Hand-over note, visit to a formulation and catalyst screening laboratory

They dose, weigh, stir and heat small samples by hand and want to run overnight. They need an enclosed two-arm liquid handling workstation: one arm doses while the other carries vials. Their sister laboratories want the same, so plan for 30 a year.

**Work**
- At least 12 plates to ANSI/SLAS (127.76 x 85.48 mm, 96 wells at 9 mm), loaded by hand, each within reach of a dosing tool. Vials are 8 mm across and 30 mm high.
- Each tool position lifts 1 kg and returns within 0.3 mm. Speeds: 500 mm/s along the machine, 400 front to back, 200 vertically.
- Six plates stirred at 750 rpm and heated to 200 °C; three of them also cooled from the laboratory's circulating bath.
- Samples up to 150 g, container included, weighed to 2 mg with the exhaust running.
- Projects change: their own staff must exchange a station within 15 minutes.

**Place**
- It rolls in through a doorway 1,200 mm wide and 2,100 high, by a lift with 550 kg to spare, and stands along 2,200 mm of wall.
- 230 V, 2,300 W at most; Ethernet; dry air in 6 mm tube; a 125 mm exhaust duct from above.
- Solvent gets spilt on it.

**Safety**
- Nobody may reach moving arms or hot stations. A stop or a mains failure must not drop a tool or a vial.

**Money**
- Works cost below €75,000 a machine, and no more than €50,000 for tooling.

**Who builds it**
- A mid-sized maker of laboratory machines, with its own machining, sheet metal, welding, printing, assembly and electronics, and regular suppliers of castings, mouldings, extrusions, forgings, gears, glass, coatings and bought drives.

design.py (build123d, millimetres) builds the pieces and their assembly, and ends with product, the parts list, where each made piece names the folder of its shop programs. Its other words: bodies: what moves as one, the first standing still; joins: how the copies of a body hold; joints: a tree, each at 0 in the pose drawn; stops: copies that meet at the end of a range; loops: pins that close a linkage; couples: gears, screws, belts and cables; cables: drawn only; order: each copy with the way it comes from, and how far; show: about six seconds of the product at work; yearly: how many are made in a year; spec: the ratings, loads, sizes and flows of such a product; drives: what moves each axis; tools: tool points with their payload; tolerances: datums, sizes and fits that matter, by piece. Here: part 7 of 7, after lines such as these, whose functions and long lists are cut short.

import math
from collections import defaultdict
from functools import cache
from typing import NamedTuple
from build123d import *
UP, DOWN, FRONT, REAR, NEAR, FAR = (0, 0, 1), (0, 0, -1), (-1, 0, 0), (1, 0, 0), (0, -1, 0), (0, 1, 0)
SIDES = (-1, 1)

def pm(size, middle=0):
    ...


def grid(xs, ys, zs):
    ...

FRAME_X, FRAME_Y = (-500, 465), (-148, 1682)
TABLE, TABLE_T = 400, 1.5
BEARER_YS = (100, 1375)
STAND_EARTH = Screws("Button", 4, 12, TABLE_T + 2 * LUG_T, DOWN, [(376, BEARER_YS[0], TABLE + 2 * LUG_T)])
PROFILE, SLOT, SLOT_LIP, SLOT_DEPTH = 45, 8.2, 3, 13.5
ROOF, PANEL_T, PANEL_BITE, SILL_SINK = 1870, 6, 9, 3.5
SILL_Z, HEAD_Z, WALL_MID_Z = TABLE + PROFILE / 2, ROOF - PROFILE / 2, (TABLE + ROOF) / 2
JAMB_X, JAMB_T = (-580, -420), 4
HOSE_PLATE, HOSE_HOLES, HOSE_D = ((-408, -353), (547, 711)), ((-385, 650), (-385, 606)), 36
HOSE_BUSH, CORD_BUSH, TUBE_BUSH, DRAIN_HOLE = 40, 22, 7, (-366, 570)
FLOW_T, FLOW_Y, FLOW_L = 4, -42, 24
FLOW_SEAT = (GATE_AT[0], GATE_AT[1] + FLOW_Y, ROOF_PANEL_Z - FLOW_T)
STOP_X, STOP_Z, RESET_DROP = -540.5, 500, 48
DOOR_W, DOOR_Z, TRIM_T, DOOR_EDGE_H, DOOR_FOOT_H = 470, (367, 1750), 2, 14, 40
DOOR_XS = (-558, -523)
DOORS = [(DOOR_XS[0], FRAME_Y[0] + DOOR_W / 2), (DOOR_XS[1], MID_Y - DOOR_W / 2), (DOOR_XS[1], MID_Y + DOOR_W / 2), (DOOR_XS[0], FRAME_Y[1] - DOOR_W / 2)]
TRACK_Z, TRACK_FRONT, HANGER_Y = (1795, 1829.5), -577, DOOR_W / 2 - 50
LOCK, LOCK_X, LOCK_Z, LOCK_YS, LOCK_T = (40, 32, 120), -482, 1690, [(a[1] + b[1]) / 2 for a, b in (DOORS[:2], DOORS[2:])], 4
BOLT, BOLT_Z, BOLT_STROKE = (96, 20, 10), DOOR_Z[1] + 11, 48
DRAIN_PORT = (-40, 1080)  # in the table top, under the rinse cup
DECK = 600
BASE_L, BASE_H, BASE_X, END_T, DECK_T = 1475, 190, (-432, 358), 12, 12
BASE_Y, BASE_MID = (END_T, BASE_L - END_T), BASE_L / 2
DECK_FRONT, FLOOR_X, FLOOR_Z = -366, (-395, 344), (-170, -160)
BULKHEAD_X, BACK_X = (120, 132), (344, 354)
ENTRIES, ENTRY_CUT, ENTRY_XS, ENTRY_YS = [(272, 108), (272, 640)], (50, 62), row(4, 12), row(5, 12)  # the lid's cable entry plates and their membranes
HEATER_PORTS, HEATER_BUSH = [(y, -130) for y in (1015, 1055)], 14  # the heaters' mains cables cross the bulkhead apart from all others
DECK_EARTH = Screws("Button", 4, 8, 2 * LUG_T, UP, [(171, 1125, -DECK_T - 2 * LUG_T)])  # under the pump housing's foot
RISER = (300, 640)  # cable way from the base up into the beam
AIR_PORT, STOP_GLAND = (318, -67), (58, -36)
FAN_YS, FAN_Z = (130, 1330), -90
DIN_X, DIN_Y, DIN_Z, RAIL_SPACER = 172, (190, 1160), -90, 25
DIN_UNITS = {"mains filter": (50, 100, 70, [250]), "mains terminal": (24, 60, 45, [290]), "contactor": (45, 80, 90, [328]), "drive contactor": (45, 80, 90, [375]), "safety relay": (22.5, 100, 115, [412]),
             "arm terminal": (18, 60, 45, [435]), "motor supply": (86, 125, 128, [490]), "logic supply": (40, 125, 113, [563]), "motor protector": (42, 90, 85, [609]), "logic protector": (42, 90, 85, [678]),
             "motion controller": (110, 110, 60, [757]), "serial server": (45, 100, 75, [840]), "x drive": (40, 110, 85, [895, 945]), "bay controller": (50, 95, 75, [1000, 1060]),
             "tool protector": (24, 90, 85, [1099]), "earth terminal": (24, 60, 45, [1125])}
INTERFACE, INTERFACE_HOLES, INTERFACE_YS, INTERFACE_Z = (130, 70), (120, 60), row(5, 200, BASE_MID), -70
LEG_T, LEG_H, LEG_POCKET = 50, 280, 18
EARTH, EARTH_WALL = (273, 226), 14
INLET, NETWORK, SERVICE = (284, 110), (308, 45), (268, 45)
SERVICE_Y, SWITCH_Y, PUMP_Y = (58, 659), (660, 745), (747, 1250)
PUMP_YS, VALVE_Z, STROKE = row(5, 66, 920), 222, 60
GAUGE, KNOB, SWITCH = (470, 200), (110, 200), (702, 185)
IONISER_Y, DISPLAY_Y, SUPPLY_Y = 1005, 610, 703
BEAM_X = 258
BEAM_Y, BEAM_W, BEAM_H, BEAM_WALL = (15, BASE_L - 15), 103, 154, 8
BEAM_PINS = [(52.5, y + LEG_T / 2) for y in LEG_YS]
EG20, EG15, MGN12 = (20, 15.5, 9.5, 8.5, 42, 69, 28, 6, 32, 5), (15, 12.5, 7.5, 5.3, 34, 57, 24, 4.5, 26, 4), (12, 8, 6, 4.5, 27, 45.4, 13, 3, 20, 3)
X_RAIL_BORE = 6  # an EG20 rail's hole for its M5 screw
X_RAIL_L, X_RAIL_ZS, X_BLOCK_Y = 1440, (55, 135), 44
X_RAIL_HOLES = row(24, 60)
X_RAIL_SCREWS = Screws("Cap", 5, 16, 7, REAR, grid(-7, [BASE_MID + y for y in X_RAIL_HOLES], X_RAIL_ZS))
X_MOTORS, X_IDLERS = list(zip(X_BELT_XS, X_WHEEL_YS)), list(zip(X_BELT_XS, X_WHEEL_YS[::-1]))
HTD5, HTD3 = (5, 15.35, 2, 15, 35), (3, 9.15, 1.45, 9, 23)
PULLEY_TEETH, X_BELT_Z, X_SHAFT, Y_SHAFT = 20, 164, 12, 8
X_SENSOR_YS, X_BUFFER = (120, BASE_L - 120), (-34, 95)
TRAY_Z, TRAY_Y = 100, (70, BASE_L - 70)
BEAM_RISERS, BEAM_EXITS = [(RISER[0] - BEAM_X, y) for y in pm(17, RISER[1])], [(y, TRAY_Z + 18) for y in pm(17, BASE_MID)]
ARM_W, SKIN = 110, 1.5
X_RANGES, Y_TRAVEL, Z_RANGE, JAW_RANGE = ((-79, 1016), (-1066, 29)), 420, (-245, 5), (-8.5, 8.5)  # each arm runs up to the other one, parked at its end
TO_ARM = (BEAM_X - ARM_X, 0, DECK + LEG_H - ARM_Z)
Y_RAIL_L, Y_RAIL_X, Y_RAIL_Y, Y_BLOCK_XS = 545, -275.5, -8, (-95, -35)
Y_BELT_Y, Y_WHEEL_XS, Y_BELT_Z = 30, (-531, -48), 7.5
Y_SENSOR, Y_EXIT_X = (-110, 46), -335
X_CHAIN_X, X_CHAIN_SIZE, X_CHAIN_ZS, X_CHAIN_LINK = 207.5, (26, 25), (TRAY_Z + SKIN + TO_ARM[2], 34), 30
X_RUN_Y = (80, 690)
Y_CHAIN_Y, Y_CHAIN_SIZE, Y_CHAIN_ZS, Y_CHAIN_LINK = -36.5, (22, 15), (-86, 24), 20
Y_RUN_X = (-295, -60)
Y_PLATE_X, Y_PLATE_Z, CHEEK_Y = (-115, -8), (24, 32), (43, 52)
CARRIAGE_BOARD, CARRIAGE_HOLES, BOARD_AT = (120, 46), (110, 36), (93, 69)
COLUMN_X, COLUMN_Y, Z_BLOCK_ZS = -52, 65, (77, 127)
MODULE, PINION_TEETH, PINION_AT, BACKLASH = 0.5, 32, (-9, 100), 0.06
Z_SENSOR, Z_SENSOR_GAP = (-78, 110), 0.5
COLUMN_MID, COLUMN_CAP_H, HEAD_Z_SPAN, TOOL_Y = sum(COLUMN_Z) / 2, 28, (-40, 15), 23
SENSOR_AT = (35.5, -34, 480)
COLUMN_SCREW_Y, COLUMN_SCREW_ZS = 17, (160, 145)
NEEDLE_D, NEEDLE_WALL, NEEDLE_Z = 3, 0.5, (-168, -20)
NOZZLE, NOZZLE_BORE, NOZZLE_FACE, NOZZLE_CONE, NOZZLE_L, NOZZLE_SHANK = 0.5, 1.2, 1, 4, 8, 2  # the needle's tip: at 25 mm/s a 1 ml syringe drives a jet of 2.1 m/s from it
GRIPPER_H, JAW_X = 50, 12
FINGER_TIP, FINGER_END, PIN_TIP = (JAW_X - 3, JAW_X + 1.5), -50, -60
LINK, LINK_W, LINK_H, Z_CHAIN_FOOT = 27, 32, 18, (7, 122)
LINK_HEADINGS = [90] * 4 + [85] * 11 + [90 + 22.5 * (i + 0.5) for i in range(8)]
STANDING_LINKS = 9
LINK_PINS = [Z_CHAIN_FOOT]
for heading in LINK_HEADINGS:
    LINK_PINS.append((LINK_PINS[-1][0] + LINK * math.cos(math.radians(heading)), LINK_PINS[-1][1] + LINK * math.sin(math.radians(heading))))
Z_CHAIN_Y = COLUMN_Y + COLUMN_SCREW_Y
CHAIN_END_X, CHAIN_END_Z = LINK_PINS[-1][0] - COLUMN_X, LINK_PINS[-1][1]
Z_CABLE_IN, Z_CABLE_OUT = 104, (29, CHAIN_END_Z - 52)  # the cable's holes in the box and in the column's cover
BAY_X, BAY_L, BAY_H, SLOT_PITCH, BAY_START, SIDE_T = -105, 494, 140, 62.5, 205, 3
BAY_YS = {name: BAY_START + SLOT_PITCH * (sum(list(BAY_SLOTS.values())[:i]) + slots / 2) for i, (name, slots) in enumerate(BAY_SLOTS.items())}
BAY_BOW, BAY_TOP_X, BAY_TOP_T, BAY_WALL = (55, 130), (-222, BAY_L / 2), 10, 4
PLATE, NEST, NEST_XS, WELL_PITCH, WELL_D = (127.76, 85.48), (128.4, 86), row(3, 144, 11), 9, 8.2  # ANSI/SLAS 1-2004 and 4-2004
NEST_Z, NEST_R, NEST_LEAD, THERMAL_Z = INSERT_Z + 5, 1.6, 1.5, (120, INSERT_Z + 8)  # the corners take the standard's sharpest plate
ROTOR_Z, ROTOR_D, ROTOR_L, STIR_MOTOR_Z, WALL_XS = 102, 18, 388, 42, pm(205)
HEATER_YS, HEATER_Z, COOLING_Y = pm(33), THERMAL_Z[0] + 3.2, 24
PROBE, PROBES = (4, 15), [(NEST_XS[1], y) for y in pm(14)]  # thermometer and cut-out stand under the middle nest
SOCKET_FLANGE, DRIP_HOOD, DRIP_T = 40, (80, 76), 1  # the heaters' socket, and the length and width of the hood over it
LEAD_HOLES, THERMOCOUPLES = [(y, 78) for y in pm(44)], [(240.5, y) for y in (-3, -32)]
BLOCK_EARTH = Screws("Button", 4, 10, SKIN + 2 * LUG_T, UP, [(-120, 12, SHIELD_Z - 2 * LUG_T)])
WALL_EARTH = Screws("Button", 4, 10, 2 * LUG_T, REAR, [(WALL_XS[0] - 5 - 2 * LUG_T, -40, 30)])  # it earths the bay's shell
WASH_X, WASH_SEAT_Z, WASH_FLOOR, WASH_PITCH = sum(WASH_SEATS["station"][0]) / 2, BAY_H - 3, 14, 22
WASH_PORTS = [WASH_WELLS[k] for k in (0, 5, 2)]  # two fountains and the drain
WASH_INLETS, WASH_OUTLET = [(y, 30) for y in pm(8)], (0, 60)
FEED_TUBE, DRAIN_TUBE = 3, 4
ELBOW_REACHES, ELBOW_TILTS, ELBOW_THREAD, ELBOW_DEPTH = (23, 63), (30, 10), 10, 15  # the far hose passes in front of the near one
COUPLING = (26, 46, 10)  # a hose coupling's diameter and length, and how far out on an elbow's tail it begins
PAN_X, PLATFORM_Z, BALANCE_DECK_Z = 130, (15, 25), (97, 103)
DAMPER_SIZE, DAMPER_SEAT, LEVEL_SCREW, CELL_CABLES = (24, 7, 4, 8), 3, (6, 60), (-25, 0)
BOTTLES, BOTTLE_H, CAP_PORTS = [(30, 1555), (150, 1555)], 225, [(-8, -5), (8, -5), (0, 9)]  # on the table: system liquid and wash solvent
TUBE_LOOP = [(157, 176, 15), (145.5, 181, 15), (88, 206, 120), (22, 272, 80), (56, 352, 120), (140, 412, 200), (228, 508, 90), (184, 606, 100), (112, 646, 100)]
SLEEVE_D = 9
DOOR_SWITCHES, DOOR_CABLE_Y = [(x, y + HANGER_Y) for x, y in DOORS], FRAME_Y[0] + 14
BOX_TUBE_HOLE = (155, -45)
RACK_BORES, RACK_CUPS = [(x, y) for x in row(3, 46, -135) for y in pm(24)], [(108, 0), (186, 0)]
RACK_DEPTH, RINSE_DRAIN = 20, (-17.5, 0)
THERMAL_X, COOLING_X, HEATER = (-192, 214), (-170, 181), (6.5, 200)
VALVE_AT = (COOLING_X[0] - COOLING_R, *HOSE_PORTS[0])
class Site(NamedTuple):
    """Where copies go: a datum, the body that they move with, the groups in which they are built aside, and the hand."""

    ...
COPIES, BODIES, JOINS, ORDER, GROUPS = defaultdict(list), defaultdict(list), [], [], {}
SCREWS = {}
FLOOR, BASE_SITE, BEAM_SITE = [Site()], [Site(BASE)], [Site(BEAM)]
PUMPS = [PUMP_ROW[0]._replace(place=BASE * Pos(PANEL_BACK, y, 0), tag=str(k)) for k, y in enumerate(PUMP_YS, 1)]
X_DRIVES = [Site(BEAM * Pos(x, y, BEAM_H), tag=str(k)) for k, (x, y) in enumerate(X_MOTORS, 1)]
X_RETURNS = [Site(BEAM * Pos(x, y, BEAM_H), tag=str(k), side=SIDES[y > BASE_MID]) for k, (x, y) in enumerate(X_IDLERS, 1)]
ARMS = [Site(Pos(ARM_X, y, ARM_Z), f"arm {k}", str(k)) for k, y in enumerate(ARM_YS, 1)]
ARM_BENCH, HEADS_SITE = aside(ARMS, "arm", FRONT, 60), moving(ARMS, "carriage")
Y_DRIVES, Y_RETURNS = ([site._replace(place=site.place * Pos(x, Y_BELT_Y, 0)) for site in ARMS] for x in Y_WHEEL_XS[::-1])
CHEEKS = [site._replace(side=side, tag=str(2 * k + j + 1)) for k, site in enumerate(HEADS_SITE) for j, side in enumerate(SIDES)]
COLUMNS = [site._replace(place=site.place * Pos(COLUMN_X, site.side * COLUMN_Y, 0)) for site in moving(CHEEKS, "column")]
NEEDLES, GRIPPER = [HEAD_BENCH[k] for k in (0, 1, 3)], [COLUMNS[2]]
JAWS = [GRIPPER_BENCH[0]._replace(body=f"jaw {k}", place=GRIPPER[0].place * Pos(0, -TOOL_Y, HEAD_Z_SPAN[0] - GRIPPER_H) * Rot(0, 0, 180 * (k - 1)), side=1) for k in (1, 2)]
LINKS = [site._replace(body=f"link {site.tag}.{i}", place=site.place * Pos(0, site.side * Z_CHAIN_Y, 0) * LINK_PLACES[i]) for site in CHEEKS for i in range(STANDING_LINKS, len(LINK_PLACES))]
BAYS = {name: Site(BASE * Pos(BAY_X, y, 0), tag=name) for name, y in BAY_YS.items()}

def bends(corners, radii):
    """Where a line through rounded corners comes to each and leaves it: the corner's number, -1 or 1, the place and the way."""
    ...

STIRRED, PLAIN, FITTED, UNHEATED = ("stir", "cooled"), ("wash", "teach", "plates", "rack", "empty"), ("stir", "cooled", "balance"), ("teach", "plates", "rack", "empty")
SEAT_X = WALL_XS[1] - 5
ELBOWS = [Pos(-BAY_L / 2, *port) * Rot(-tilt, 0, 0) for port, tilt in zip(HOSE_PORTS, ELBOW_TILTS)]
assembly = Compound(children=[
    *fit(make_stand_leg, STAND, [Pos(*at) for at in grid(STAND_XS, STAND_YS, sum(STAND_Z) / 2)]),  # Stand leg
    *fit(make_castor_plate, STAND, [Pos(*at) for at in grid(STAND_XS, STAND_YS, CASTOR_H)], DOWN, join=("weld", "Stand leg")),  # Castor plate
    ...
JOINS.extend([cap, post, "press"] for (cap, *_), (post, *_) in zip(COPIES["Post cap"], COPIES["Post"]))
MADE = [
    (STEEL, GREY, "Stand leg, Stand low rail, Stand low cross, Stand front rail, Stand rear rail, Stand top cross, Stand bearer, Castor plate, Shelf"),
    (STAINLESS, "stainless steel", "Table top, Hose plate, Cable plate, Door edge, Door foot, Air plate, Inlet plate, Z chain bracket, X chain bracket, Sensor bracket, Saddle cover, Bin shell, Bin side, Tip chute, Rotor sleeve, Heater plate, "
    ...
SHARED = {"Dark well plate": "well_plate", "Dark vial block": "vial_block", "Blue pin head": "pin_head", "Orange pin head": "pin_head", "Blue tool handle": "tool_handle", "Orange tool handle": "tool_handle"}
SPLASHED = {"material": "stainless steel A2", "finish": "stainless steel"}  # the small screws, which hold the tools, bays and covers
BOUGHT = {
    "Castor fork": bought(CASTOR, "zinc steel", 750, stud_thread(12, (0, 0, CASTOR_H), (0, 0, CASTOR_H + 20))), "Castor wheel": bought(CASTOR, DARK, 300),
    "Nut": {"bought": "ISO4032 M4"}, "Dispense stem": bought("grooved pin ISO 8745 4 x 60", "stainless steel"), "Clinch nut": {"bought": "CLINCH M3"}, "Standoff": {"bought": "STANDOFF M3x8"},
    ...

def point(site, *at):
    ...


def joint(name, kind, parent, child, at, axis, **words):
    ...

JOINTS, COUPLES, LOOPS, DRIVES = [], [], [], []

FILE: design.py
for k, (arm, head) in enumerate(zip(ARMS, HEADS_SITE), 1):
    JOINTS += [joint(f"x{k}", "slide", "frame", arm.body, point(arm, TO_ARM[0] - 10, 0, X_RAIL_ZS[1] + TO_ARM[2]), FAR, range=list(X_RANGES[k - 1]), after={f"x{3 - k}": X_RANGES[2 - k][2 - k]}),
               joint(f"y{k}", "slide", arm.body, head.body, point(arm, Y_BLOCK_XS[0], Y_RAIL_Y, 8), FRONT, range=[0, Y_TRAVEL])]
    for axis, parent, motor, idle, size, z, clamp in (("x", "frame", X_DRIVES, X_RETURNS, HTD5, X_BELT_Z - BEAM_H, "X belt jaw"), ("y", arm.body, Y_DRIVES, Y_RETURNS, HTD3, Y_BELT_Z, "Y belt jaw")):
        wheel, name = f"{axis} pulley {k}", axis.upper()
        JOINTS += [joint(wheel, "hinge", parent, wheel, point(motor[k - 1], 0, 0, z + size[3] / 2), UP), joint(f"{axis} idler {k}", "hinge", parent, f"{axis} idler {k}", point(idle[k - 1], 0, 0, z + size[3] / 2), UP)]
        COUPLES += [{"follows": wheel, "drive": f"{axis}{k}", "ratio": -360 / (PULLEY_TEETH * size[0]), "between": [f"{clamp}-{k}", f"{name} pulley-{k}"], "belt": f"{name} belt-{k}"},
                    {"follows": f"{axis} idler {k}", "drive": wheel, "between": [f"{name} idler-{k}", f"{name} pulley-{k}"], "belt": f"{name} belt-{k}"}]
    # 0.32 N m x 5 on a pitch radius of 15.9; 0.19 N m x 4 on 9.5; both at 90%
    DRIVES += [{"joint": f"x{k}", "by": [f"X servo-{k}", f"X servo shaft-{k}"], "rated": 90, "peak": 250, "speed": 500}, {"joint": f"y{k}", "by": [f"Y servo-{k}", f"Y servo shaft-{k}"], "rated": 70, "peak": 190, "speed": 400}]
for k, (cheek_site, column) in enumerate(zip(CHEEKS, COLUMNS), 1):
    y = cheek_site.side * Z_CHAIN_Y
    # The first arm's needles have their full stroke free at its parked end; elsewhere they stop at what stands under them
    free = {"after": {"x1": X_RANGES[0][0]}} if k < 3 else {}
    JOINTS += [joint(f"z{k}", "slide", cheek_site.body, column.body, point(column, 0, -column.side * 5, Z_BLOCK_ZS[0]), UP, range=list(Z_RANGE), **free),
               joint(f"pinion {k}", "hinge", cheek_site.body, f"pinion {k}", point(cheek_site, PINION_AT[0], cheek_site.side * CHEEK_Y[0], PINION_AT[1]), FAR)]
    COUPLES.append({"follows": f"pinion {k}", "drive": f"z{k}", "ratio": 360 / (math.pi * MODULE * PINION_TEETH), "between": [f"Pinion-{k}", f"Rack-{k}"]})
    # 0.12 N m x 10 on a pitch radius of 8, at 80%
    DRIVES.append({"joint": f"z{k}", "by": [f"Z servo-{k}", f"Z servo shaft-{k}"], "rated": 120, "peak": 240, "speed": 200, "brake": True})
    for i in range(STANDING_LINKS, len(LINK_HEADINGS)):
        bend = LINK_HEADINGS[i] - LINK_HEADINGS[i - 1]
        JOINTS.append(joint(f"link {k}.{i}", "hinge", f"link {k}.{i - 1}" if i > STANDING_LINKS else cheek_site.body, f"link {k}.{i}", point(cheek_site, LINK_PINS[i][0], y, LINK_PINS[i][1]), NEAR, range=[-bend - 5, 33 - bend], limp=True))
    LOOPS.append({"between": [f"link {k}.{len(LINK_HEADINGS) - 1}", column.body], "at": point(cheek_site, LINK_PINS[-1][0], y, LINK_PINS[-1][1]), "axis": list(FAR)})
JOINTS += [joint("grip", "slide", GRIPPER[0].body, "jaw 1", point(JAWS[0], 0, 3, 4), REAR, range=list(JAW_RANGE)), joint("second jaw", "slide", GRIPPER[0].body, "jaw 2", point(JAWS[1], 0, 3, 4), FRONT, range=list(JAW_RANGE))]
COUPLES.append({"follows": "second jaw", "drive": "grip", "ratio": 1, "between": ["Gripper front jaw-1", "Gripper rear jaw-1"], "unit": True})
DRIVES.append({"joint": "grip", "by": ["Gripper-1", "Gripper rear jaw-1"], "rated": 30, "peak": 40, "speed": 50, "brake": True})
for k, pump in enumerate(PUMPS, 1):
    JOINTS.append(joint(f"syringe {k}", "slide", "frame", f"plunger {k}", point(pump, -16, 0, 160), DOWN, range=[0, STROKE]))
    DRIVES.append({"joint": f"syringe {k}", "by": [f"Pump body-{k}", f"Syringe plunger-{k}"], "rated": 100, "peak": 130, "speed": 25})
for k, name in enumerate(STIRRED, 1):
    JOINTS += [joint(f"stirrer {k}", "hinge", "frame", f"rotor {name}", point(BAYS[name], 0, 0, ROTOR_Z), REAR), joint(f"stir pulley {k}", "hinge", "frame", f"stir pulley {name}", point(BAYS[name], SEAT_X, 0, STIR_MOTOR_Z), REAR)]
    COUPLES.append({"follows": f"stir pulley {k}", "drive": f"stirrer {k}", "between": [f"Y pulley-{k + 4}", f"Y pulley-{k + 2}"], "belt": f"Stir belt-{k}"})
    # 0.19 N m x 4, at 85%
    DRIVES.append({"joint": f"stirrer {k}", "by": [f"Stir motor-{k}", f"Stir motor shaft-{k}"], "rated": 0.65, "peak": 1.3, "speed": 4500})
OUTER_TRAVEL, INNER_TRAVEL = DOORS[3][1] - DOORS[0][1] - DOOR_W, DOORS[1][1] - DOORS[0][1]
DOOR_RANGES = [(0, OUTER_TRAVEL), (-INNER_TRAVEL, 0), (0, INNER_TRAVEL), (-OUTER_TRAVEL, 0)]
DOOR_STOPS = [(("Door hanger-1", "Door catch-3"), ("Door edge-2", "Door edge-7")), (("Door edge-3", "Near jamb-1"), ("Door hanger-4", "Door catch-1")),
              (("Door hanger-5", "Door catch-2"), ("Door edge-6", "Far jamb-1")), (("Door edge-7", "Door edge-2"), ("Door hanger-8", "Door catch-4"))]
JOINTS += [joint(f"door {k}", "slide", "frame", f"door {k}", [x, y, TRACK_Z[0] + 16], FAR, range=list(span), after={f"lock {(k + 1) // 2}": BOLT_STROKE}) for k, ((x, y), span) in enumerate(zip(DOORS, DOOR_RANGES), 1)]
for k, y in enumerate(LOCK_YS, 1):
    JOINTS.append(joint(f"lock {k}", "slide", "frame", f"bolt {k}", [LOCK_X, y, BOLT_Z], REAR, range=[0, BOLT_STROKE]))
    DRIVES.append({"joint": f"lock {k}", "by": [f"Door lock-{k}", f"Lock bolt-{k}"], "rated": 20, "peak": 40, "speed": 50})
STOPS = [{"joint": f"door {k}", "at": at, "between": list(pair)} for k, (span, pairs) in enumerate(zip(DOOR_RANGES, DOOR_STOPS), 1) for at, pair in zip(span, pairs)]
JOINS += [[f"{pin}-{k}", "Tool tray-1", "rests"] for pin in ("Short pin", "Long pin") for k in (1, 8, 89, 96)] + [["Roof panel-1", f"{rail} head rail-{k}", "rests"] for rail in ("End", "Long") for k in (1, 2)]


def cable(d, finish, *legs, r=None):
    """A cable through corners, which it rounds to their own radius, or r, or 3.3 d. Each leg is a site and corners about its datum."""
    corners = [(site.body, Vector(point(site, *corner[:3]))) for site, *places in legs for corner in places]
    radii = [corner[3] if len(corner) > 3 else r or 3.3 * d for _, *places in legs for corner in places]
    through = []
    for i, _, at, way in bends([corner for _, corner in corners], radii):
        if not through or (at - Vector(through[-1][1])).length > 1.5:
            through.append([corners[i][0], [round(v, 1) for v in at], [round(v, 3) for v in way]])
    return {"d": d, "finish": finish, "through": through}


def terminal(name, k=0, way=0, side=1, rise=25):
    """The corners from a terminal on a rail unit's upper or lower ledge to clear of the unit; way: the terminal's place, from -1 to 1."""
    wide, deep, high, ys = DIN_UNITS[name]
    x, y, ledge = DIN_X + high, ys[k] + way * (wide / 2 - 4), DIN_Z + side * (deep / 2 - 14)
    return [(x, y, ledge), (x, y, ledge + side * rise)]


def to_duct(name, k, way, lane, side=1):
    """On from there, back into the duct behind the rail."""
    out = terminal(name, k, way, side)
    return out + [(lane, *out[1][1:])]


def patch(d, finish, a, b, k, i):
    """From one rail unit to another: mains cables lie against the bulkhead, the others nearer to the rail."""
    lane = BULKHEAD_X[1] + (6 if d == 7 else 14 + 5 * (i % 5))
    return cable(d, finish, (B, *to_duct(a, 0, i % 5 / 2 - 1, lane), *to_duct(b, k, i % 3 - 1, lane)[::-1]))


def through_lid(k, i, j):
    """Up through a membrane of an entry plate."""
    return [(ENTRIES[k][0] + ENTRY_XS[i], ENTRIES[k][1] + ENTRY_YS[j], z) for z in (OVER_UNITS, 45)]


def overhead(name, k=0, way=0):
    """From a rail unit up to the cables' way under the lid."""
    start = terminal(name, k, way)[0]
    return [start, (*start[:2], OVER_UNITS)]


def riser(name, way, k, i, j, back=0):
    """From a rail unit up through the middle entry plate; back: how far it first runs rearward, beside a taller unit."""
    start, top = overhead(name, k, way)
    return [start, top] + [(top[0] + back, *top[1:])] * bool(back) + through_lid(1, i, j)


def on_tail(k, far):
    """A point so far out along a coolant elbow's tail."""
    return point(Site(BAYS["cooled"].place * ELBOWS[k]), -ELBOW_REACHES[k], -far, 0)


def under_deck(name, z, k, way, slot, lane=152):
    """From a rail unit's lower ledge along the duct, to a slot of the bulkhead at a height over the floor."""
    return to_duct(name, k, way, lane, -1) + [(lane, slot, FLOOR_Z[1] + z)]


# Supply rails
#   230 V 16 A: inlet, filter, power switch (the breaker, with residual-current trip), mains terminal; to the 24 V supply, and through the contactor to the 48 V supply and the bay controllers' heater outputs
#   48 V 20 A (motor supply), through the drive contactor and the motor protector: X drives 2 x 10 A, arms 2 x 6 A, interface boards 4 A (stir motors)
#   24 V 10 A (logic supply), through the logic protector, always on: controller, serial server, safety relay and door locks, X drives' logic with their encoders and sensors, bay controllers with their probes and the
#     coolant valve, interface boards (fans, balance), ioniser, flow display, arms 2 x 2 A (drives' logic, encoders, sensors)
#   24 V for all that moves, from the same supply through the drive contactor and the tool protector: pumps 5 A, arms 2 x 2 A (Z brakes, gripper)
#   earth: inlet, filter, a stud in the leg, and from the earth terminal the rail, the deck, the table with the stand, and through each heater plug a thermal block and its bay's shell
# Drivers and inputs
#   X servos, their encoders and home sensors: X drives, up the riser into the beam
#   Y servos, their encoders and home sensors: Y drives in the saddles, fed through the X chains
#   Z servos and their encoders: Z drives in the boxes, fed through the Y chains and the carriage boards
#   Z brakes, Z home sensors, gripper and pressure sensor: carriage boards (fused, with flyback diodes); the last two through their Z chains
#   pumps (in a chain), balance and, through the service socket, the bath: serial server; stir motors and fans: interface boards, of which the third is spare
#   heaters, thermometers, cut-outs, thermocouples and coolant valve: bay controllers, which either heat with the valve shut or cool with the heaters off
#   air valve, which is shut while the balance weighs: motion controller
#   exhaust's flow switch: motion controller, through the first door lock's terminals; when the air fails, it stops the heaters and the pumps
#   door locks: motion controller, through the safety relay's terminals and the stop box; it draws the bolts only when the arms stand and both blocks are under 50 C
#     Without power the bolts stay shot; with the valance off they can be pushed back by hand
#   stop button, door switches and the bolts' monitors: safety relay, two channels, armed by the reset button outside; it drops both contactors and tells the controller
#   A stop thus cuts every axis, pump and heater, on the DC side too: the Z and gripper brakes lose their 24 V and close, and the X and Y drives short their motors; positions and temperatures are still read
# Each arm has two chain cables: 48 V alone in 2 x 1 mm2 (X) and 2 x 0.75 mm2 (Y), which bear the 6 A of its fuse, and 6 x 0.25 mm2 for both 24 V rails and CANopen
# A servo's cable holds its encoder's cores; a bay's signal cables end in small plugs that are left out
# Fluids, which are listed among the cables
#   system liquid: first bottle, pumps 1 to 3 (1 ml each), chains, unions, the needles of columns 1, 2 and 4; the first two wash in the wash station, the last in the rinse cup
#   wash solvent: second bottle, pumps 4 and 5, the station's end wells, weirs, trough, and downhill through the hose plate to the laboratory's waste; the rinse cup drains there through the table
#   air: fitting, regulator with its valve and gauge, flow sensor, ioniser
#   coolant, a silicone heat-transfer oil for -40 to 220 C: bath with its own bypass, hose, coupling, near elbow, valve, loop, and back by a way that is never shut, into which it expands
SHEATH, SIGNAL, PTFE, AIR, EARTH_WIRE, B = "black rubber", "grey plastic", "white PTFE", "#2a93b5 plastic", "#9ab520 plastic", BASE_SITE[0]
SLEEVED = "#b5523b silicone"  # a heater's lead, in a glass and silicone sleeve
HOT_EARTH, HOT_SIGNAL = "#9ab520 PTFE", "#8a8c8e PTFE"  # nickel-plated wires in PTFE, to 260 C
OVER_UNITS = -22
PATCHES = [(7, "mains terminal", "logic supply", 0), (7, "mains terminal", "contactor", 0), (7, "contactor", "motor supply", 0), (7, "contactor", "bay controller", 0), (7, "contactor", "bay controller", 1),
           (6, "motor supply", "drive contactor", 0), (6, "drive contactor", "motor protector", 0), (6, "logic supply", "logic protector", 0), (6, "logic supply", "drive contactor", 0), (6, "drive contactor", "tool protector", 0),
           (6, "motor protector", "x drive", 0), (6, "motor protector", "x drive", 1), (6, "motor protector", "arm terminal", 0), (4, "tool protector", "arm terminal", 0), (4, "logic protector", "arm terminal", 0),
           (4, "logic protector", "safety relay", 0), (4, "safety relay", "contactor", 0), (4, "safety relay", "drive contactor", 0), (4, "safety relay", "motion controller", 0),
           (4, "logic protector", "motion controller", 0), (4, "logic protector", "serial server", 0), (4, "motion controller", "serial server", 0), (4, "motion controller", "arm terminal", 0),
           (4, "motion controller", "x drive", 0), (4, "motion controller", "x drive", 1), (4, "serial server", "bay controller", 0), (4, "serial server", "bay controller", 1),
           (4, "motion controller", "motor protector", 0), (4, "motion controller", "tool protector", 0),
           (4, "logic protector", "x drive", 0), (4, "logic protector", "x drive", 1), (4, "logic protector", "bay controller", 0), (4, "logic protector", "bay controller", 1)]
CABLES = [patch(d, SHEATH if d > 4 else SIGNAL, a, b, k, i) for i, (d, a, b, k) in enumerate(PATCHES)]
CABLES += [
    cable(7, SHEATH, (B, (INLET[0], LEG_T, INLET[1]), (INLET[0], 96, INLET[1]), *through_lid(0, 2, 1)[::-1], *overhead("mains filter", way=-1)[::-1])),
    cable(7, SHEATH, (B, *riser("mains filter", 1, 0, 0, 4), (254, 690, SWITCH[1] - 25), (227, 690, SWITCH[1] - 25))),
    cable(7, SHEATH, (B, *riser("mains terminal", 1, 0, 1, 4), (266, 690, SWITCH[1] + 25), (227, 690, SWITCH[1] + 25))),
    cable(3, EARTH_WIRE, (B, (EARTH[0], EARTH_WALL + 3.2, EARTH[1] - 14), (EARTH[0], EARTH_WALL + 3.2, 186), (273, 76, 186), (266, 108, 130), *through_lid(0, 1, 2)[::-1], *overhead("mains filter", way=-0.5)[::-1])),
    patch(3, EARTH_WIRE, "mains filter", "earth terminal", 0, 2), *[patch(3, EARTH_WIRE, "earth terminal", "bay controller", k, 1 + 2 * k) for k in (0, 1)],
    cable(3, EARTH_WIRE, (B, *terminal("earth terminal", rise=40), *[(DECK_EARTH.seats[0][0], DECK_EARTH.seats[0][1] - back, z) for back, z in ((45, -34), (45, -DECK_T - 3.2), (14, -DECK_T - 3.2))])),
    cable(3, EARTH_WIRE, (B, *terminal("earth terminal", side=-1), (-10, DIN_UNITS["earth terminal"][3][0], -128)),
          (FLOOR[0], (-10, DIN_UNITS["earth terminal"][3][0], TABLE + 3), (STAND_EARTH.seats[0][0], 190, TABLE + 3), (STAND_EARTH.seats[0][0], BEARER_YS[0] + 14, TABLE + 3))),
    cable(5, "green plastic", (B, (NETWORK[0], LEG_T, NETWORK[1]), (NETWORK[0], 66, NETWORK[1]), *through_lid(0, 3, 2)[::-1], *overhead("motion controller", way=-0.75)[::-1])),
    cable(5, "green plastic", (B, (SERVICE[0], LEG_T, SERVICE[1]), (SERVICE[0], 62, SERVICE[1]), *through_lid(0, 0, 1)[::-1], *overhead("serial server", way=-0.75)[::-1])),
    cable(6, AIR, (B, (AIR_PORT[0], 18, AIR_PORT[1]), (AIR_PORT[0], 50, AIR_PORT[1]), *through_lid(0, 3, 4), (290, 132, KNOB[1]), (227, *KNOB))),
    cable(4, AIR, (B, (227, KNOB[0] + 20, KNOB[1] + 12), (250, KNOB[0] + 20, KNOB[1] + 12), (250, *GAUGE), (227, *GAUGE))),
    cable(4, AIR, (B, (227, KNOB[0] + 20, KNOB[1] + 25), (288, KNOB[0] + 20, KNOB[1] + 25), (288, 610, KNOB[1] + 25), (288, 610, 272), (206, DISPLAY_Y - 25, 272))),
    cable(4, AIR, (B, (197, DISPLAY_Y + 50, 276), (197, SUPPLY_Y - 13, 276))),
    *[cable(d, finish, (B, (197, SUPPLY_Y + 13, z), (197, 728, z), (185, 750, z + 2), (185, IONISER_Y - 240, z + 2))) for d, finish, z in ((4, AIR, 276), (3, SIGNAL, 285))],
    cable(4, SIGNAL, (B, *riser("motion controller", -0.25, 0, 0, 0), (254, 616, 140), (254, KNOB[0] + 20, KNOB[1] - 30), (227, KNOB[0] + 20, KNOB[1] - 30))),
    cable(3, SIGNAL, (B, *riser("logic protector", 0.25, 0, 2, 1), (286, 632, 120), (286, 632, 270), (206, DISPLAY_Y, 270))),
    cable(3, SIGNAL, (B, *riser("logic protector", 0.75, 0, 2, 2), (287, 648, 120), (287, 670, 240), (287, 670, 272), (230, SUPPLY_Y, 272), (207, SUPPLY_Y, 272))),
    cable(4, SIGNAL, (B, (104, INTERFACE_YS[0] - 48, -100), (104, INTERFACE_YS[0] - 48, -138), (150, INTERFACE_YS[0] - 48, -138), (150, 180, -138), (300, 186, -128), (332, 190, FAN_Z), (332, FAN_YS[0] + 40, FAN_Z))),
    cable(4, SIGNAL, (B, (104, INTERFACE_YS[4] - 48, -100), (104, INTERFACE_YS[4] - 48, -138), (150, INTERFACE_YS[4] - 48, -138), (150, 1180, -138), (332, 1180, -130), (332, FAN_YS[1] - 40, FAN_Z))),
    cable(5, SIGNAL, (B, (104, INTERFACE_YS[3], -45), *[(BAY_X + x, BAY_YS["balance"] - 2, z) for x, z in ((CELL_CABLES[0], -45), (CELL_CABLES[0], 55), (30, 55))])),
    cable(4, SIGNAL, (B, (104, INTERFACE_YS[3] + 42, -44), *[(BAY_X + x, BAY_YS["balance"] + 2.5, z) for x, z in ((CELL_CABLES[0], -45), (CELL_CABLES[0], 55), (30, 55))])),
    cable(4, SIGNAL, (BAYS["balance"], (-135, 0, BALANCE_DECK_Z[1]), (-135, 0, 70), (30, 20, 70))),
]
for i, y in enumerate(INTERFACE_YS):
    CABLES += [cable(4, SHEATH, (B, *under_deck(supply, z, 0, i / 2 - 1, y + dy), (104, y + dy, FLOOR_Z[1] + z), (104, y + dy, -100))) for supply, z, dy in (("logic protector", 26, -32), ("motor protector", 34, -14), ("serial server", 30, 32))]
for source, (i, j), z in (("tool protector", (2, 4), 70), ("serial server", (3, 2), 85)):
    CABLES.append(cable(4, SIGNAL, (B, *riser(source, -0.25, 0, i, j), (331, 700, z), (331, PUMP_YS[0] - 12, z)), (PUMPS[0], (130, -12, z))))
    CABLES += [cable(4, SIGNAL, (pump, (130, 12, z), (144, 12, z)), (onward, (144, -12, z), (130, -12, z))) for pump, onward in zip(PUMPS, PUMPS[1:])]
for k, pump in enumerate(PUMPS):
    CABLES.append(cable(3, PTFE, (pump, (-16, 9, VALVE_Z + 17), (-16, 9, 258), (-28 - 3 * k, 36, 250)), (B, *[(159 - 3 * k, y, z, 40) for y, z in ((PUMP_Y[1], 245), (1340 - 8 * k, 215), (1350 - 8 * k, 75), (1505, 75))]),
                        (FLOOR[0], *[(*map(sum, zip(BOTTLES[k // 3], CAP_PORTS[k % 3])), TABLE + z) for z in (BOTTLE_H + 50, 5)])))
for j, (pump, x, (y, z)) in enumerate(zip(PUMPS[3:], WASH_PORTS, WASH_INLETS)):
    CABLES.append(cable(FEED_TUBE, PTFE, (pump, (-16, -9, VALVE_Z + 17), (-16, -9, 258), (-29 - 4 * j, -33, 250), (-29 - 4 * j, -33, 8)), (BAYS["wash"], (263 - 4 * j, 120, 8), (263 - 4 * j, 40, z), (263 - 4 * j, y, z), (x + 40, y, z), (x, 0, z), (x, 0, WASH_SEAT_Z - 8))))
CABLES.append(cable(DRAIN_TUBE, PTFE, (BAYS["wash"], (WASH_PORTS[2], 0, WASH_SEAT_Z - 8), (WASH_PORTS[2], 0, 95), (-215, *WASH_OUTLET), (-263, *WASH_OUTLET)),
                    (FLOOR[0], (-362, 150, 615), (-362, -10, 604), (DRAIN_HOLE[0], -80, DRAIN_HOLE[1]), (DRAIN_HOLE[0], -160, DRAIN_HOLE[1]), (-275, -200, 430, 90), (-265, -215, 250))))

for k, name in enumerate(STIRRED):
    bay, slot = BAYS[name], INTERFACE_YS[3] + 14 + 16 * k
    CABLES.append(cable(6, SHEATH, (B, (104, INTERFACE_YS[k], -48)), (bay, (60, 0, -48), (60, 0, STIR_MOTOR_Z), (SEAT_X - 94, 0, STIR_MOTOR_Z))))
    CABLES.append(cable(4, SIGNAL, (B, (104, INTERFACE_YS[k] + 42, -44)), (bay, (60, 9, -44), (60, 9, STIR_MOTOR_Z), (SEAT_X - 94, 9, STIR_MOTOR_Z))))
    (port, low), duct, socket = HEATER_PORTS[k], -65 - 14 * k, DRIP_T - SEAT_X
    *start, (_, _, under) = to_duct("bay controller", k, (port - DIN_UNITS["bay controller"][3][k]) / 21, DIN_X, -1)
    CABLES.append(cable(7, SHEATH, (B, *start, (DIN_X, port, under), (BULKHEAD_X[1] + 12, port, low), (BAY_X + duct, port, low)), (bay, (duct, 0, low), (duct, 0, STIR_MOTOR_Z), (socket + 72, 0, STIR_MOTOR_Z))))
    for s, y, (hole, z), core in [(*side, core) for side in zip(SIDES, HEATER_YS, LEAD_HOLES) for core in pm(1.1)]:
        pin, end, way = 6 * s + core, y + core, hole + core
        CABLES += [cable(2, SLEEVED, (bay, (socket, pin, STIR_MOTOR_Z + 5), (-224, pin, STIR_MOTOR_Z + 5), (-224, 39 * s + core, 58), (-224, end, HEATER_Z), (THERMAL_X[0], end, HEATER_Z))),
                   cable(2, SLEEVED, (bay, (socket, pin, STIR_MOTOR_Z - 2), (-229, pin, STIR_MOTOR_Z - 2), (-229, way, 52), (-229, way, z - 1.5), (230, way, z - 1.5), (230, end, HEATER_Z), (THERMAL_X[1], end, HEATER_Z)))]
    (x, y, z), (u, v, w), (hole, high) = BLOCK_EARTH.seats[0], WALL_EARTH.seats[0], LEAD_HOLES[1]
    CABLES += [cable(2.5, HOT_EARTH, (bay, (socket, 0, STIR_MOTOR_Z + 2), (-234, 0, STIR_MOTOR_Z + 2), (-234, hole, 56), (-234, hole, high + 2), (-180, hole, high + 2), (-148, y + 2, z - 1.6), (x - 14, y, z - 1.6))),
               cable(2.5, HOT_EARTH, (bay, (socket, 0, STIR_MOTOR_Z - 7), (-220, 0, STIR_MOTOR_Z - 7), (u - 1.6, v + 28, w), (u - 1.6, v + 14, w)))]
    ends = [[(x, y, -30), (x, y, THERMAL_Z[0] - 3)] for x, y in PROBES]
    if name == "cooled":
        ends += [[(150, lane, -30), (150, lane, 5), (228, lane, 5), (229, lane, 85), (x, y, 112), (x, y, BAY_H - BAY_TOP_T + 1)] for lane, (x, y) in zip((-23, -28), THERMOCOUPLES)]
        ends += [[(-95, VALVE_AT[1], -30), (-95, *VALVE_AT[1:]), (VALVE_AT[0] + 48, *VALVE_AT[1:])]]
    for i, end in enumerate(ends):
        CABLES.append(cable(2.5, HOT_SIGNAL, (B, *under_deck("bay controller", 32 + 2.5 * i, k, 0.2 * i - 0.9 + k, slot, 144 + 8 * k), (40 - 10 * k, slot, FLOOR_Z[1] + 32 + 2.5 * i)), (bay, *end)))
CABLES.append(cable(DRAIN_TUBE, PTFE, (BAYS["rack"], *[(RACK_CUPS[0][0] + RINSE_DRAIN[0], RINSE_DRAIN[1], z) for z in (THERMAL_Z[1] - 16, 40)]), (FLOOR[0], (*DRAIN_PORT, 520), (*DRAIN_PORT, 300), (520, DRAIN_PORT[1], 250))))
DOOR_TOP, LOCK_LANE, LOCK_LEAD = TRACK_Z[1] + 26, FRAME_X[0] + 2, (LOCK_Z + LOCK[2], ROOF - PROFILE - 2.5)
CABLES += [cable(4, SIGNAL, (FLOOR[0], (x, y + 4, DOOR_TOP), (x, y + 60, DOOR_TOP), (u, v - 60, DOOR_TOP), (u, v - 4, DOOR_TOP))) for (x, y), (u, v) in zip(DOOR_SWITCHES, DOOR_SWITCHES[1:])]
CABLES += [
    cable(4, SIGNAL, (FLOOR[0], (DOOR_XS[0], DOOR_SWITCHES[0][1] - 4, DOOR_TOP), (STOP_X, DOOR_CABLE_Y, DOOR_TOP), (STOP_X, DOOR_CABLE_Y, STOP_Z), (STOP_X, FRAME_Y[0] - JAMB_T, STOP_Z))),
    cable(4, SIGNAL, (FLOOR[0], *grid(LOCK_LANE, LOCK_YS[1] - 6, LOCK_LEAD), *grid(LOCK_LANE, LOCK_YS[0] + 6, LOCK_LEAD[::-1]))),
    cable(3, SIGNAL, (FLOOR[0], *[(*FLOW_SEAT[:2], FLOW_SEAT[2] - FLOW_L - drop) for drop in (0, 14)], (LOCK_LANE + 12, FLOW_SEAT[1], LOCK_LEAD[1]), *grid(LOCK_LANE + 12, LOCK_YS[0] + 6, LOCK_LEAD[::-1]))),
    cable(4, SIGNAL, (FLOOR[0], *grid(LOCK_LANE, LOCK_YS[0] - 6, LOCK_LEAD), (LOCK_LANE, -50, LOCK_LEAD[1]), (LOCK_LANE, -70, 1788), *grid(FRAME_X[0] - 6, (-95, DOOR_CABLE_Y), 1788),
                      *grid(STOP_X + 4.5, DOOR_CABLE_Y, (1788, STOP_Z)), (STOP_X + 4.5, FRAME_Y[0] - JAMB_T, STOP_Z))),
    cable(6.5, SIGNAL, (FLOOR[0], (STOP_X + 34, -180, STOP_Z - RESET_DROP), (-480, -180, STOP_Z - RESET_DROP), (-450, -165, SILL_Z), (-415, -157, SILL_Z), (-370, -143, SILL_Z), (340, -143, SILL_Z), (385, -168, SILL_Z), (403, -175, 470), (403, -175, 566), (403, -90, 566), *[(x, STOP_GLAND[0], DECK + STOP_GLAND[1]) for x in (403, 318)]),
          (B, (310, 200, OVER_UNITS), *overhead("safety relay", way=-0.5)[::-1])),
]

# Up the riser into the beam, and through the chains to the arms and the columns; the first arm's two tubes rise in a sleeved loop
CABLES.append(cable(SLEEVE_D, PTFE, (HEADS_SITE[0], *[(u, BOX_TUBE_HOLE[1], z, r) for u, z, r in TUBE_LOOP])))
for k, (arm, head, side) in enumerate(zip(ARMS, HEADS_SITE, SIDES)):
    (_, up), (out, high), (x, y), beam = BEAM_RISERS[k], BEAM_EXITS[k], X_MOTORS[k], BEAM_SITE[0]

    def x_chain(dx, dy):
        """From the riser to the saddle; dx and dy set one of several leads beside the others."""
        fixed, lying, lower, upper = BASE_MID + side * (BASE_MID - X_RUN_Y[1]), TRAY_Z + SKIN + 12.5, X_CHAIN_ZS[0] + 39.5, X_CHAIN_ZS[1] - 12.5
        return [(beam, (RISER[0] - BEAM_X + dx, up + dy, 60), (70, out - side * dx, high), (X_CHAIN_X - TO_ARM[0] + dx, out - side * dx, lying), (X_CHAIN_X - TO_ARM[0] + dx, fixed + side * 60, lying)),
                (arm, *[(X_CHAIN_X + dx, side * v, z) for v, z in ((-10, lower), (44, lower), (71, lower + 26), (71, upper - 26), (44, upper), (-20 - dx, upper))], (150, -side * (17 + dx / 2), upper))]

    def y_chain(dy, dz=0):
        """From the saddle through the spine and the Y chain into the box; dz sets one tube on the other."""
        lying, lower, upper = Y_CHAIN_ZS[0] + 7.5 + dz, Y_CHAIN_ZS[0] + 24.5 + dz, Y_CHAIN_ZS[1] - 7.5 - dz
        return [(arm, (21, 2 + dy, 8), (21, 2 + dy, -52), (-100, 2 + dy, -60), (Y_EXIT_X - 14 - dy, 2 + dy, -62), (Y_EXIT_X - 14 - dy, Y_CHAIN_Y - dy, -68), (Y_RUN_X[0] - 14, Y_CHAIN_Y - dy, lying), (Y_RUN_X[0] + 30, Y_CHAIN_Y - dy, lying)),
                (head, (-90, Y_CHAIN_Y - dy, lower), *[(Y_RUN_X[1] + (upper - lower) / 2, Y_CHAIN_Y - dy, z, (upper - lower) / 2) for z in (lower, upper)], *grid(-131, Y_CHAIN_Y - dy, (upper, 42)),
                 (-104, -34 - dy, 42), (-92 + dy, -48, 42), (-87 + dy, -48, 63.5), (-66, -30 - dy, 63.5), (34, -28 - dy, 70))]

    def z_chain(column, dy, *onward):
        """From the box up a column's chain, and in through its cover or onward."""
        cheek_site, y = CHEEKS[column - 1], CHEEKS[column - 1].side * (Z_CHAIN_Y + dy)
        inward = [(CHAIN_END_X, Z_CABLE_OUT[0] - 8, Z_CABLE_OUT[1] + 6), (-36, *Z_CABLE_OUT), (-12, Z_CABLE_OUT[0], Z_CABLE_OUT[1] - 6), (0, TOOL_Y, 400)]
        links = [(site, (0, cheek_site.side * dy, 0)) for site in LINKS if site.tag == cheek_site.tag]
        return [(cheek_site, (48, y, Z_CABLE_IN), (Z_CHAIN_FOOT[0], y, Z_CABLE_IN), (LINK_PINS[4][0], y, LINK_PINS[4][1])), *links,
                (COLUMNS[column - 1], *[(u, cheek_site.side * v, z) for u, v, z in ((CHAIN_END_X, COLUMN_SCREW_Y + dy, CHAIN_END_Z), *(onward or inward))])]

    CABLES += [
        cable(6, SHEATH, (B, *riser("x drive", -0.5, k, 3, 1 + 3 * k), (RISER[0] + 4, up + 5, 150)), (beam, (RISER[0] - BEAM_X + 4, up + 5, 40), (x, y - side * 90, 40), (x, y - side * 20, 40))),
        cable(3, SIGNAL, (B, *riser("x drive", 0.5, k, 2, 3 * k), (RISER[0] - 7, up - 4, 150)), (beam, (RISER[0] - BEAM_X - 7, up - 4, X_BUFFER[1]), (26, X_SENSOR_YS[k], X_BUFFER[1]), (11, X_SENSOR_YS[k], X_BUFFER[1]))),
        cable(6, SHEATH, (B, *riser("arm terminal", k - 1, 0, 3, 3 * k), (RISER[0] + 6, up - 4, 150)), *x_chain(6, -4), (arm, (147, 14, 8), (132, 14, 6))),
        cable(5.5, SHEATH, (B, *riser("arm terminal", k, 0, 1, 3 * k, 40), (RISER[0], up - 6, 150)), *x_chain(0, -6), (arm, (145, 6, 8), (132, 6, 6))),
        cable(4, SHEATH, (arm, (78, 14, 3), (24, 9, 3), (20, 10, -54), (-30, 12, -54))),
        cable(3, SIGNAL, (arm, (78, 20, 3), (17, 10, 3), (15, 11, -44), (-20, 6, -44), (-85, 6, -40), (Y_SENSOR[0], 14, -12), (Y_SENSOR[0], Y_SENSOR[1] - 3, -12))),
        cable(5.5, SHEATH, (arm, (78, 0, 6)), *y_chain(-4.6), (head, (79, -10, 72), (79, BOARD_AT[1] - 40, 78), (79, BOARD_AT[1] - 18, 78))),
        cable(5.5, SHEATH, (arm, (78, 6, 6)), *y_chain(1), (head, (62, -10, 72), (62, BOARD_AT[1] - 40, 78), (62, BOARD_AT[1] - 18, 78))),
        *[cable(5.5, SHEATH, (head, (u, BOARD_AT[1] - 18, 78), (u, 18 - BOARD_AT[1], 78))) for u in (103, 126)],
    ]
    for s in SIDES:
        CABLES += [cable(4, SHEATH, (head, (132, -BOARD_AT[1] - 8 * s, 82), (156 + 4 * s, -BOARD_AT[1] - 8 * s, 82), (156 + 4 * s, s * 26, PINION_AT[1]), (131, s * 26, PINION_AT[1]))),
                   cable(2.5, SIGNAL, (head, (107 + 12 * s, BOARD_AT[1] + 17, 80), (107 + 12 * s, BOARD_AT[1] + 17, 128), (108, s * 26, 128), (108, s * 26, 114))),
                   cable(2.5, SIGNAL, (head, (69.5 + 6.5 * s, BOARD_AT[1] + 17, 80), (69.5 + 6.5 * s, BOARD_AT[1] + 17, 130), (30, s * 12, 130), (Z_SENSOR[0] + 16, s * 12, 130), (Z_SENSOR[0], s * 14, Z_SENSOR[1]), (Z_SENSOR[0], s * 33, Z_SENSOR[1])))]
    if k:
        CABLES.append(cable(4, SHEATH, (head, (50, BOARD_AT[1] + 8, 80), (56, BOARD_AT[1], 128), (70, -60, 128), (70, -Z_CHAIN_Y, Z_CABLE_IN)), *z_chain(3, 0), (COLUMNS[2], (0, -TOOL_Y, HEAD_Z_SPAN[0]))))
        (sx, sy, sz), below = SENSOR_AT, CHAIN_END_Z - 50
        CABLES.append(cable(3, "#e0c020 plastic", (head, (50, BOARD_AT[1] - 8, 80), (58, BOARD_AT[1] - 14, 128), (84, Z_CHAIN_Y, 128), (84, Z_CHAIN_Y, Z_CABLE_IN)), *z_chain(4, 3, (CHAIN_END_X, COLUMN_SCREW_Y + 3, below + 4), (CHAIN_END_X, sy + 6, below + 4), (-42, sy + 6, sz + 12), (sx - 52, sy + 6, sz + 12))))
        CABLES.append(cable(3, PTFE, (COLUMNS[3], (sx - 24, sy, sz + 35), (sx - 24, sy, 562), (0, -8, 562), (0, 11, 542), (0, 11, 500), (0, TOOL_Y, 400), (0, TOOL_Y, NEEDLE_Z[1] + 2))))
    for j, column in enumerate((1, 2) if k == 0 else (4,)):
        pump, s, dx = PUMPS[2 * k + j], COLUMNS[column - 1].side, -4.5 - 3.1 * j
        start = [(pump, (-16, -9, VALVE_Z + 17), (-16, -9, 268), (60 + 6 * j, -9, 268)), (B, (RISER[0] + dx, up + 7 - 3 * j, 268))]
        loop = [(head, (BOX_TUBE_HOLE[0] - 14, -14, 74), (BOX_TUBE_HOLE[0] + 2 * j, BOX_TUBE_HOLE[1] - 2 + 4 * j, 84), *[(u, BOX_TUBE_HOLE[1] - 2 + 4 * j, z, r) for u, z, r in TUBE_LOOP]),
                (COLUMNS[column - 1], (100, -s * 8 - 40 * j, 646 + 30 * j, 90), (0, -s * 8, 606 + 70 * j, 45), (0, -s * 8, 562), (0, s * 11, 542), (0, s * 11, 500), (0, s * TOOL_Y, 400), (0, s * TOOL_Y, NEEDLE_Z[1] + 2))]
        low = SENSOR_AT[2] - 12
        chained = [(head, (66, -10, 74), (70, 50, 76), (72, Z_CHAIN_Y, Z_CABLE_IN)), *z_chain(column, -2, (CHAIN_END_X, COLUMN_SCREW_Y - 2, low), (CHAIN_END_X, SENSOR_AT[1] - 6, low), (SENSOR_AT[0] - 52, SENSOR_AT[1] - 6, low))]
        CABLES.append(cable(3, PTFE, *start, *x_chain(dx, 7 - 3 * j), (arm, (70, -12 - 3 * j, 16)), *y_chain(5.4, 3 * j - 1.5), *(chained if k else loop)))

# Out through the two plates: coolant to and from the bath, mains, network and air
CABLES += [cable(HOSE_D, "#26272a fabric", (FLOOR[0], on_tail(k, COUPLING[1] + COUPLING[2]), on_tail(k, far), *way, (x, -70, high), (x, -255, high), (x - 70 + 50 * k, -275, 440), (x - 110 + 70 * k, -285, 250)), r=110)
           for k, ((x, high), far, way) in enumerate(zip(HOSE_HOLES, (130, 100), ([(-385, 170, 655)], [(-424, 170, 630), (-414, 0, 624)])))]
CABLES += [
    cable(8, "#4a4b4d rubber", (FLOOR[0], (INLET[0], 22, DECK + 78), (296, -30, 635), (290, -40, 585), (245, -45, 525), (275, -45, 455), (350, -55, 470), (403, -80, 560), (403, -100, 602), (403, -180, 602), (420, -200, 500), (430, -210, 250)), r=70),
    cable(6, "#4a4b4d rubber", (FLOOR[0], (SERVICE[0], LEG_T - 62, DECK + SERVICE[1]), (SERVICE[0], -35, DECK + SERVICE[1]), (240, -60, 560), (200, -60, 470), (290, -80, 425), (400, -70, 440), (398, -80, 572), (398, -180, 572), (445, -200, 500), (450, -205, 250)), r=60),
    cable(6, "#58b060 plastic", (FLOOR[0], (NETWORK[0], LEG_T - 62, DECK + NETWORK[1]), (NETWORK[0], -32, DECK + NETWORK[1] - 4), (347, -45, 596), (400, -55, 530), (408, -70, 425), (170, -45, 406), (150, -95, 406), (380, -95, 412), (408, -85, 572), (408, -185, 572), (415, -200, 250)), r=60),
    cable(6, AIR, (FLOOR[0], (AIR_PORT[0], -22, DECK + AIR_PORT[1]), (AIR_PORT[0], -50, DECK + AIR_PORT[1] + 10), (400, -70, 600), (403, -100, 611), (403, -175, 611), (428, -190, 540), (444, -190, 250)), r=60),
]


def plain(steps):
    return [{key: plain(value) if key == "steps" else value for key, value in step.items() if key != "site"} for step in steps]


def above(bay, x, y, column):
    """The X and Y that bring a column's tool over a place in a bay."""
    tool_x, tool_y, _ = point(COLUMNS[column - 1], 0, COLUMNS[column - 1].side * TOOL_Y, 0)
    arm = (column + 1) // 2
    return {f"x{arm}": BAY_YS[bay] + y - tool_y, f"y{arm}": tool_x - BAY_X - x}


def over(bay, nest, column):
    return above(bay, NEST_XS[nest] + WELL_PITCH / 2, WELL_PITCH / 2, column)


# The X rails' holes, 1380 from first to last: the beam's are made in the set-up of its seats, and the rails are ordered to their maker's position tolerance
TOLERANCES = {
    "Beam": {"general": "ISO 2768-mK", "datums": [(0, BASE_MID, X_RAIL_ZS[0]), (-1.5, BASE_MID, X_RAIL_ZS[0] - EG20[0] / 2), (*BEAM_PINS[0], BEAM_WALL / 2)],
             "features": [{"at": (4, y, z), "d": X_RAIL_SCREWS.d, "position": 0.3} for _, y, z in X_RAIL_SCREWS.seats]},
    "X rail": {"features": [{"at": (x, 0, 3), "d": X_RAIL_BORE, "position": 0.4} for x in X_RAIL_HOLES]},
}

product = {
    "name": "Enclosed two-arm liquid handling workstation",
    "yearly": 30,
    "pieces": {**{name: {"folder": SHARED.get(name, name.lower().replace(" ", "_")), "material": material, "finish": finish} for material, finish, names in MADE for name in names.split(", ")},
               **{name: {"bought": standard, **(SPLASHED if " M3x" in name or " M4x" in name else {})} for name, standard in SCREWS.items()}, **BOUGHT},
    "bodies": dict(BODIES),
    "joins": JOINS,
    "joints": JOINTS,
    "stops": STOPS,
    "loops": LOOPS,
    "couples": COUPLES,
    "drives": DRIVES,
    "tools": [{"on": f"Tool head-{k}", "at": point(column, 0, column.side * TOOL_Y, HEAD_Z_SPAN[0] - GRIPPER_H + (FINGER_END + PIN_TIP) / 2 if column in GRIPPER else NEEDLE_Z[0]), "payload_kg": 1} for k, column in enumerate(COLUMNS, 1)],
    "cables": CABLES,
    "order": plain(ORDER),
    "tolerances": TOLERANCES,
    "show": [
        {"move": {**over("plates", 0, 1), **above("rack", *RACK_BORES[1], 3), "grip": 8}, "seconds": 1.4},
        {"move": {"z1": -175, "z3": -155}, "seconds": 0.9},
        {"move": {"syringe 1": 50, "grip": -7}, "seconds": 0.6},
        {"move": {"z1": 0, "z3": 0}, "seconds": 0.9},
        {"move": {**over("cooled", 1, 1), **above("balance", PAN_X, 0, 3), "stirrer 1": 720, "stirrer 2": 720}, "seconds": 1.1},
        {"move": {"z1": -180, "z2": -120, "z3": -146}, "seconds": 0.9},
        {"move": {"syringe 1": 0, "syringe 3": 50, "grip": 8, "stirrer 1": 1440, "stirrer 2": 1440}, "seconds": 0.6},
        {"move": {"z1": 0, "z2": 0, "z3": 0, **above("rack", *RACK_CUPS[0], 4)}, "seconds": 0.8},
        {"move": {"z4": -180}, "seconds": 0.9},
        {"move": {"syringe 3": 0}, "seconds": 0.5},
    ],
    "spec": {
        "grams": 500000,
        "volts": 230, "watts": 2300, "hot": {f"Cartridge heater-{k}": 200 for k in range(1, 9)},
        "flows": [{"of": "oil", "bar": 2, "bore": 3, "in": on_tail(0, 22), "out": on_tail(1, 22)},
                  {"of": "water", "bar": 2, "bore": NOZZLE, **{end: point(COLUMNS[0], 0, COLUMNS[0].side * TOOL_Y, z) for end, z in (("in", NEEDLE_Z[1] - 2), ("out", NEEDLE_Z[0] + 1))}}],
    },
}
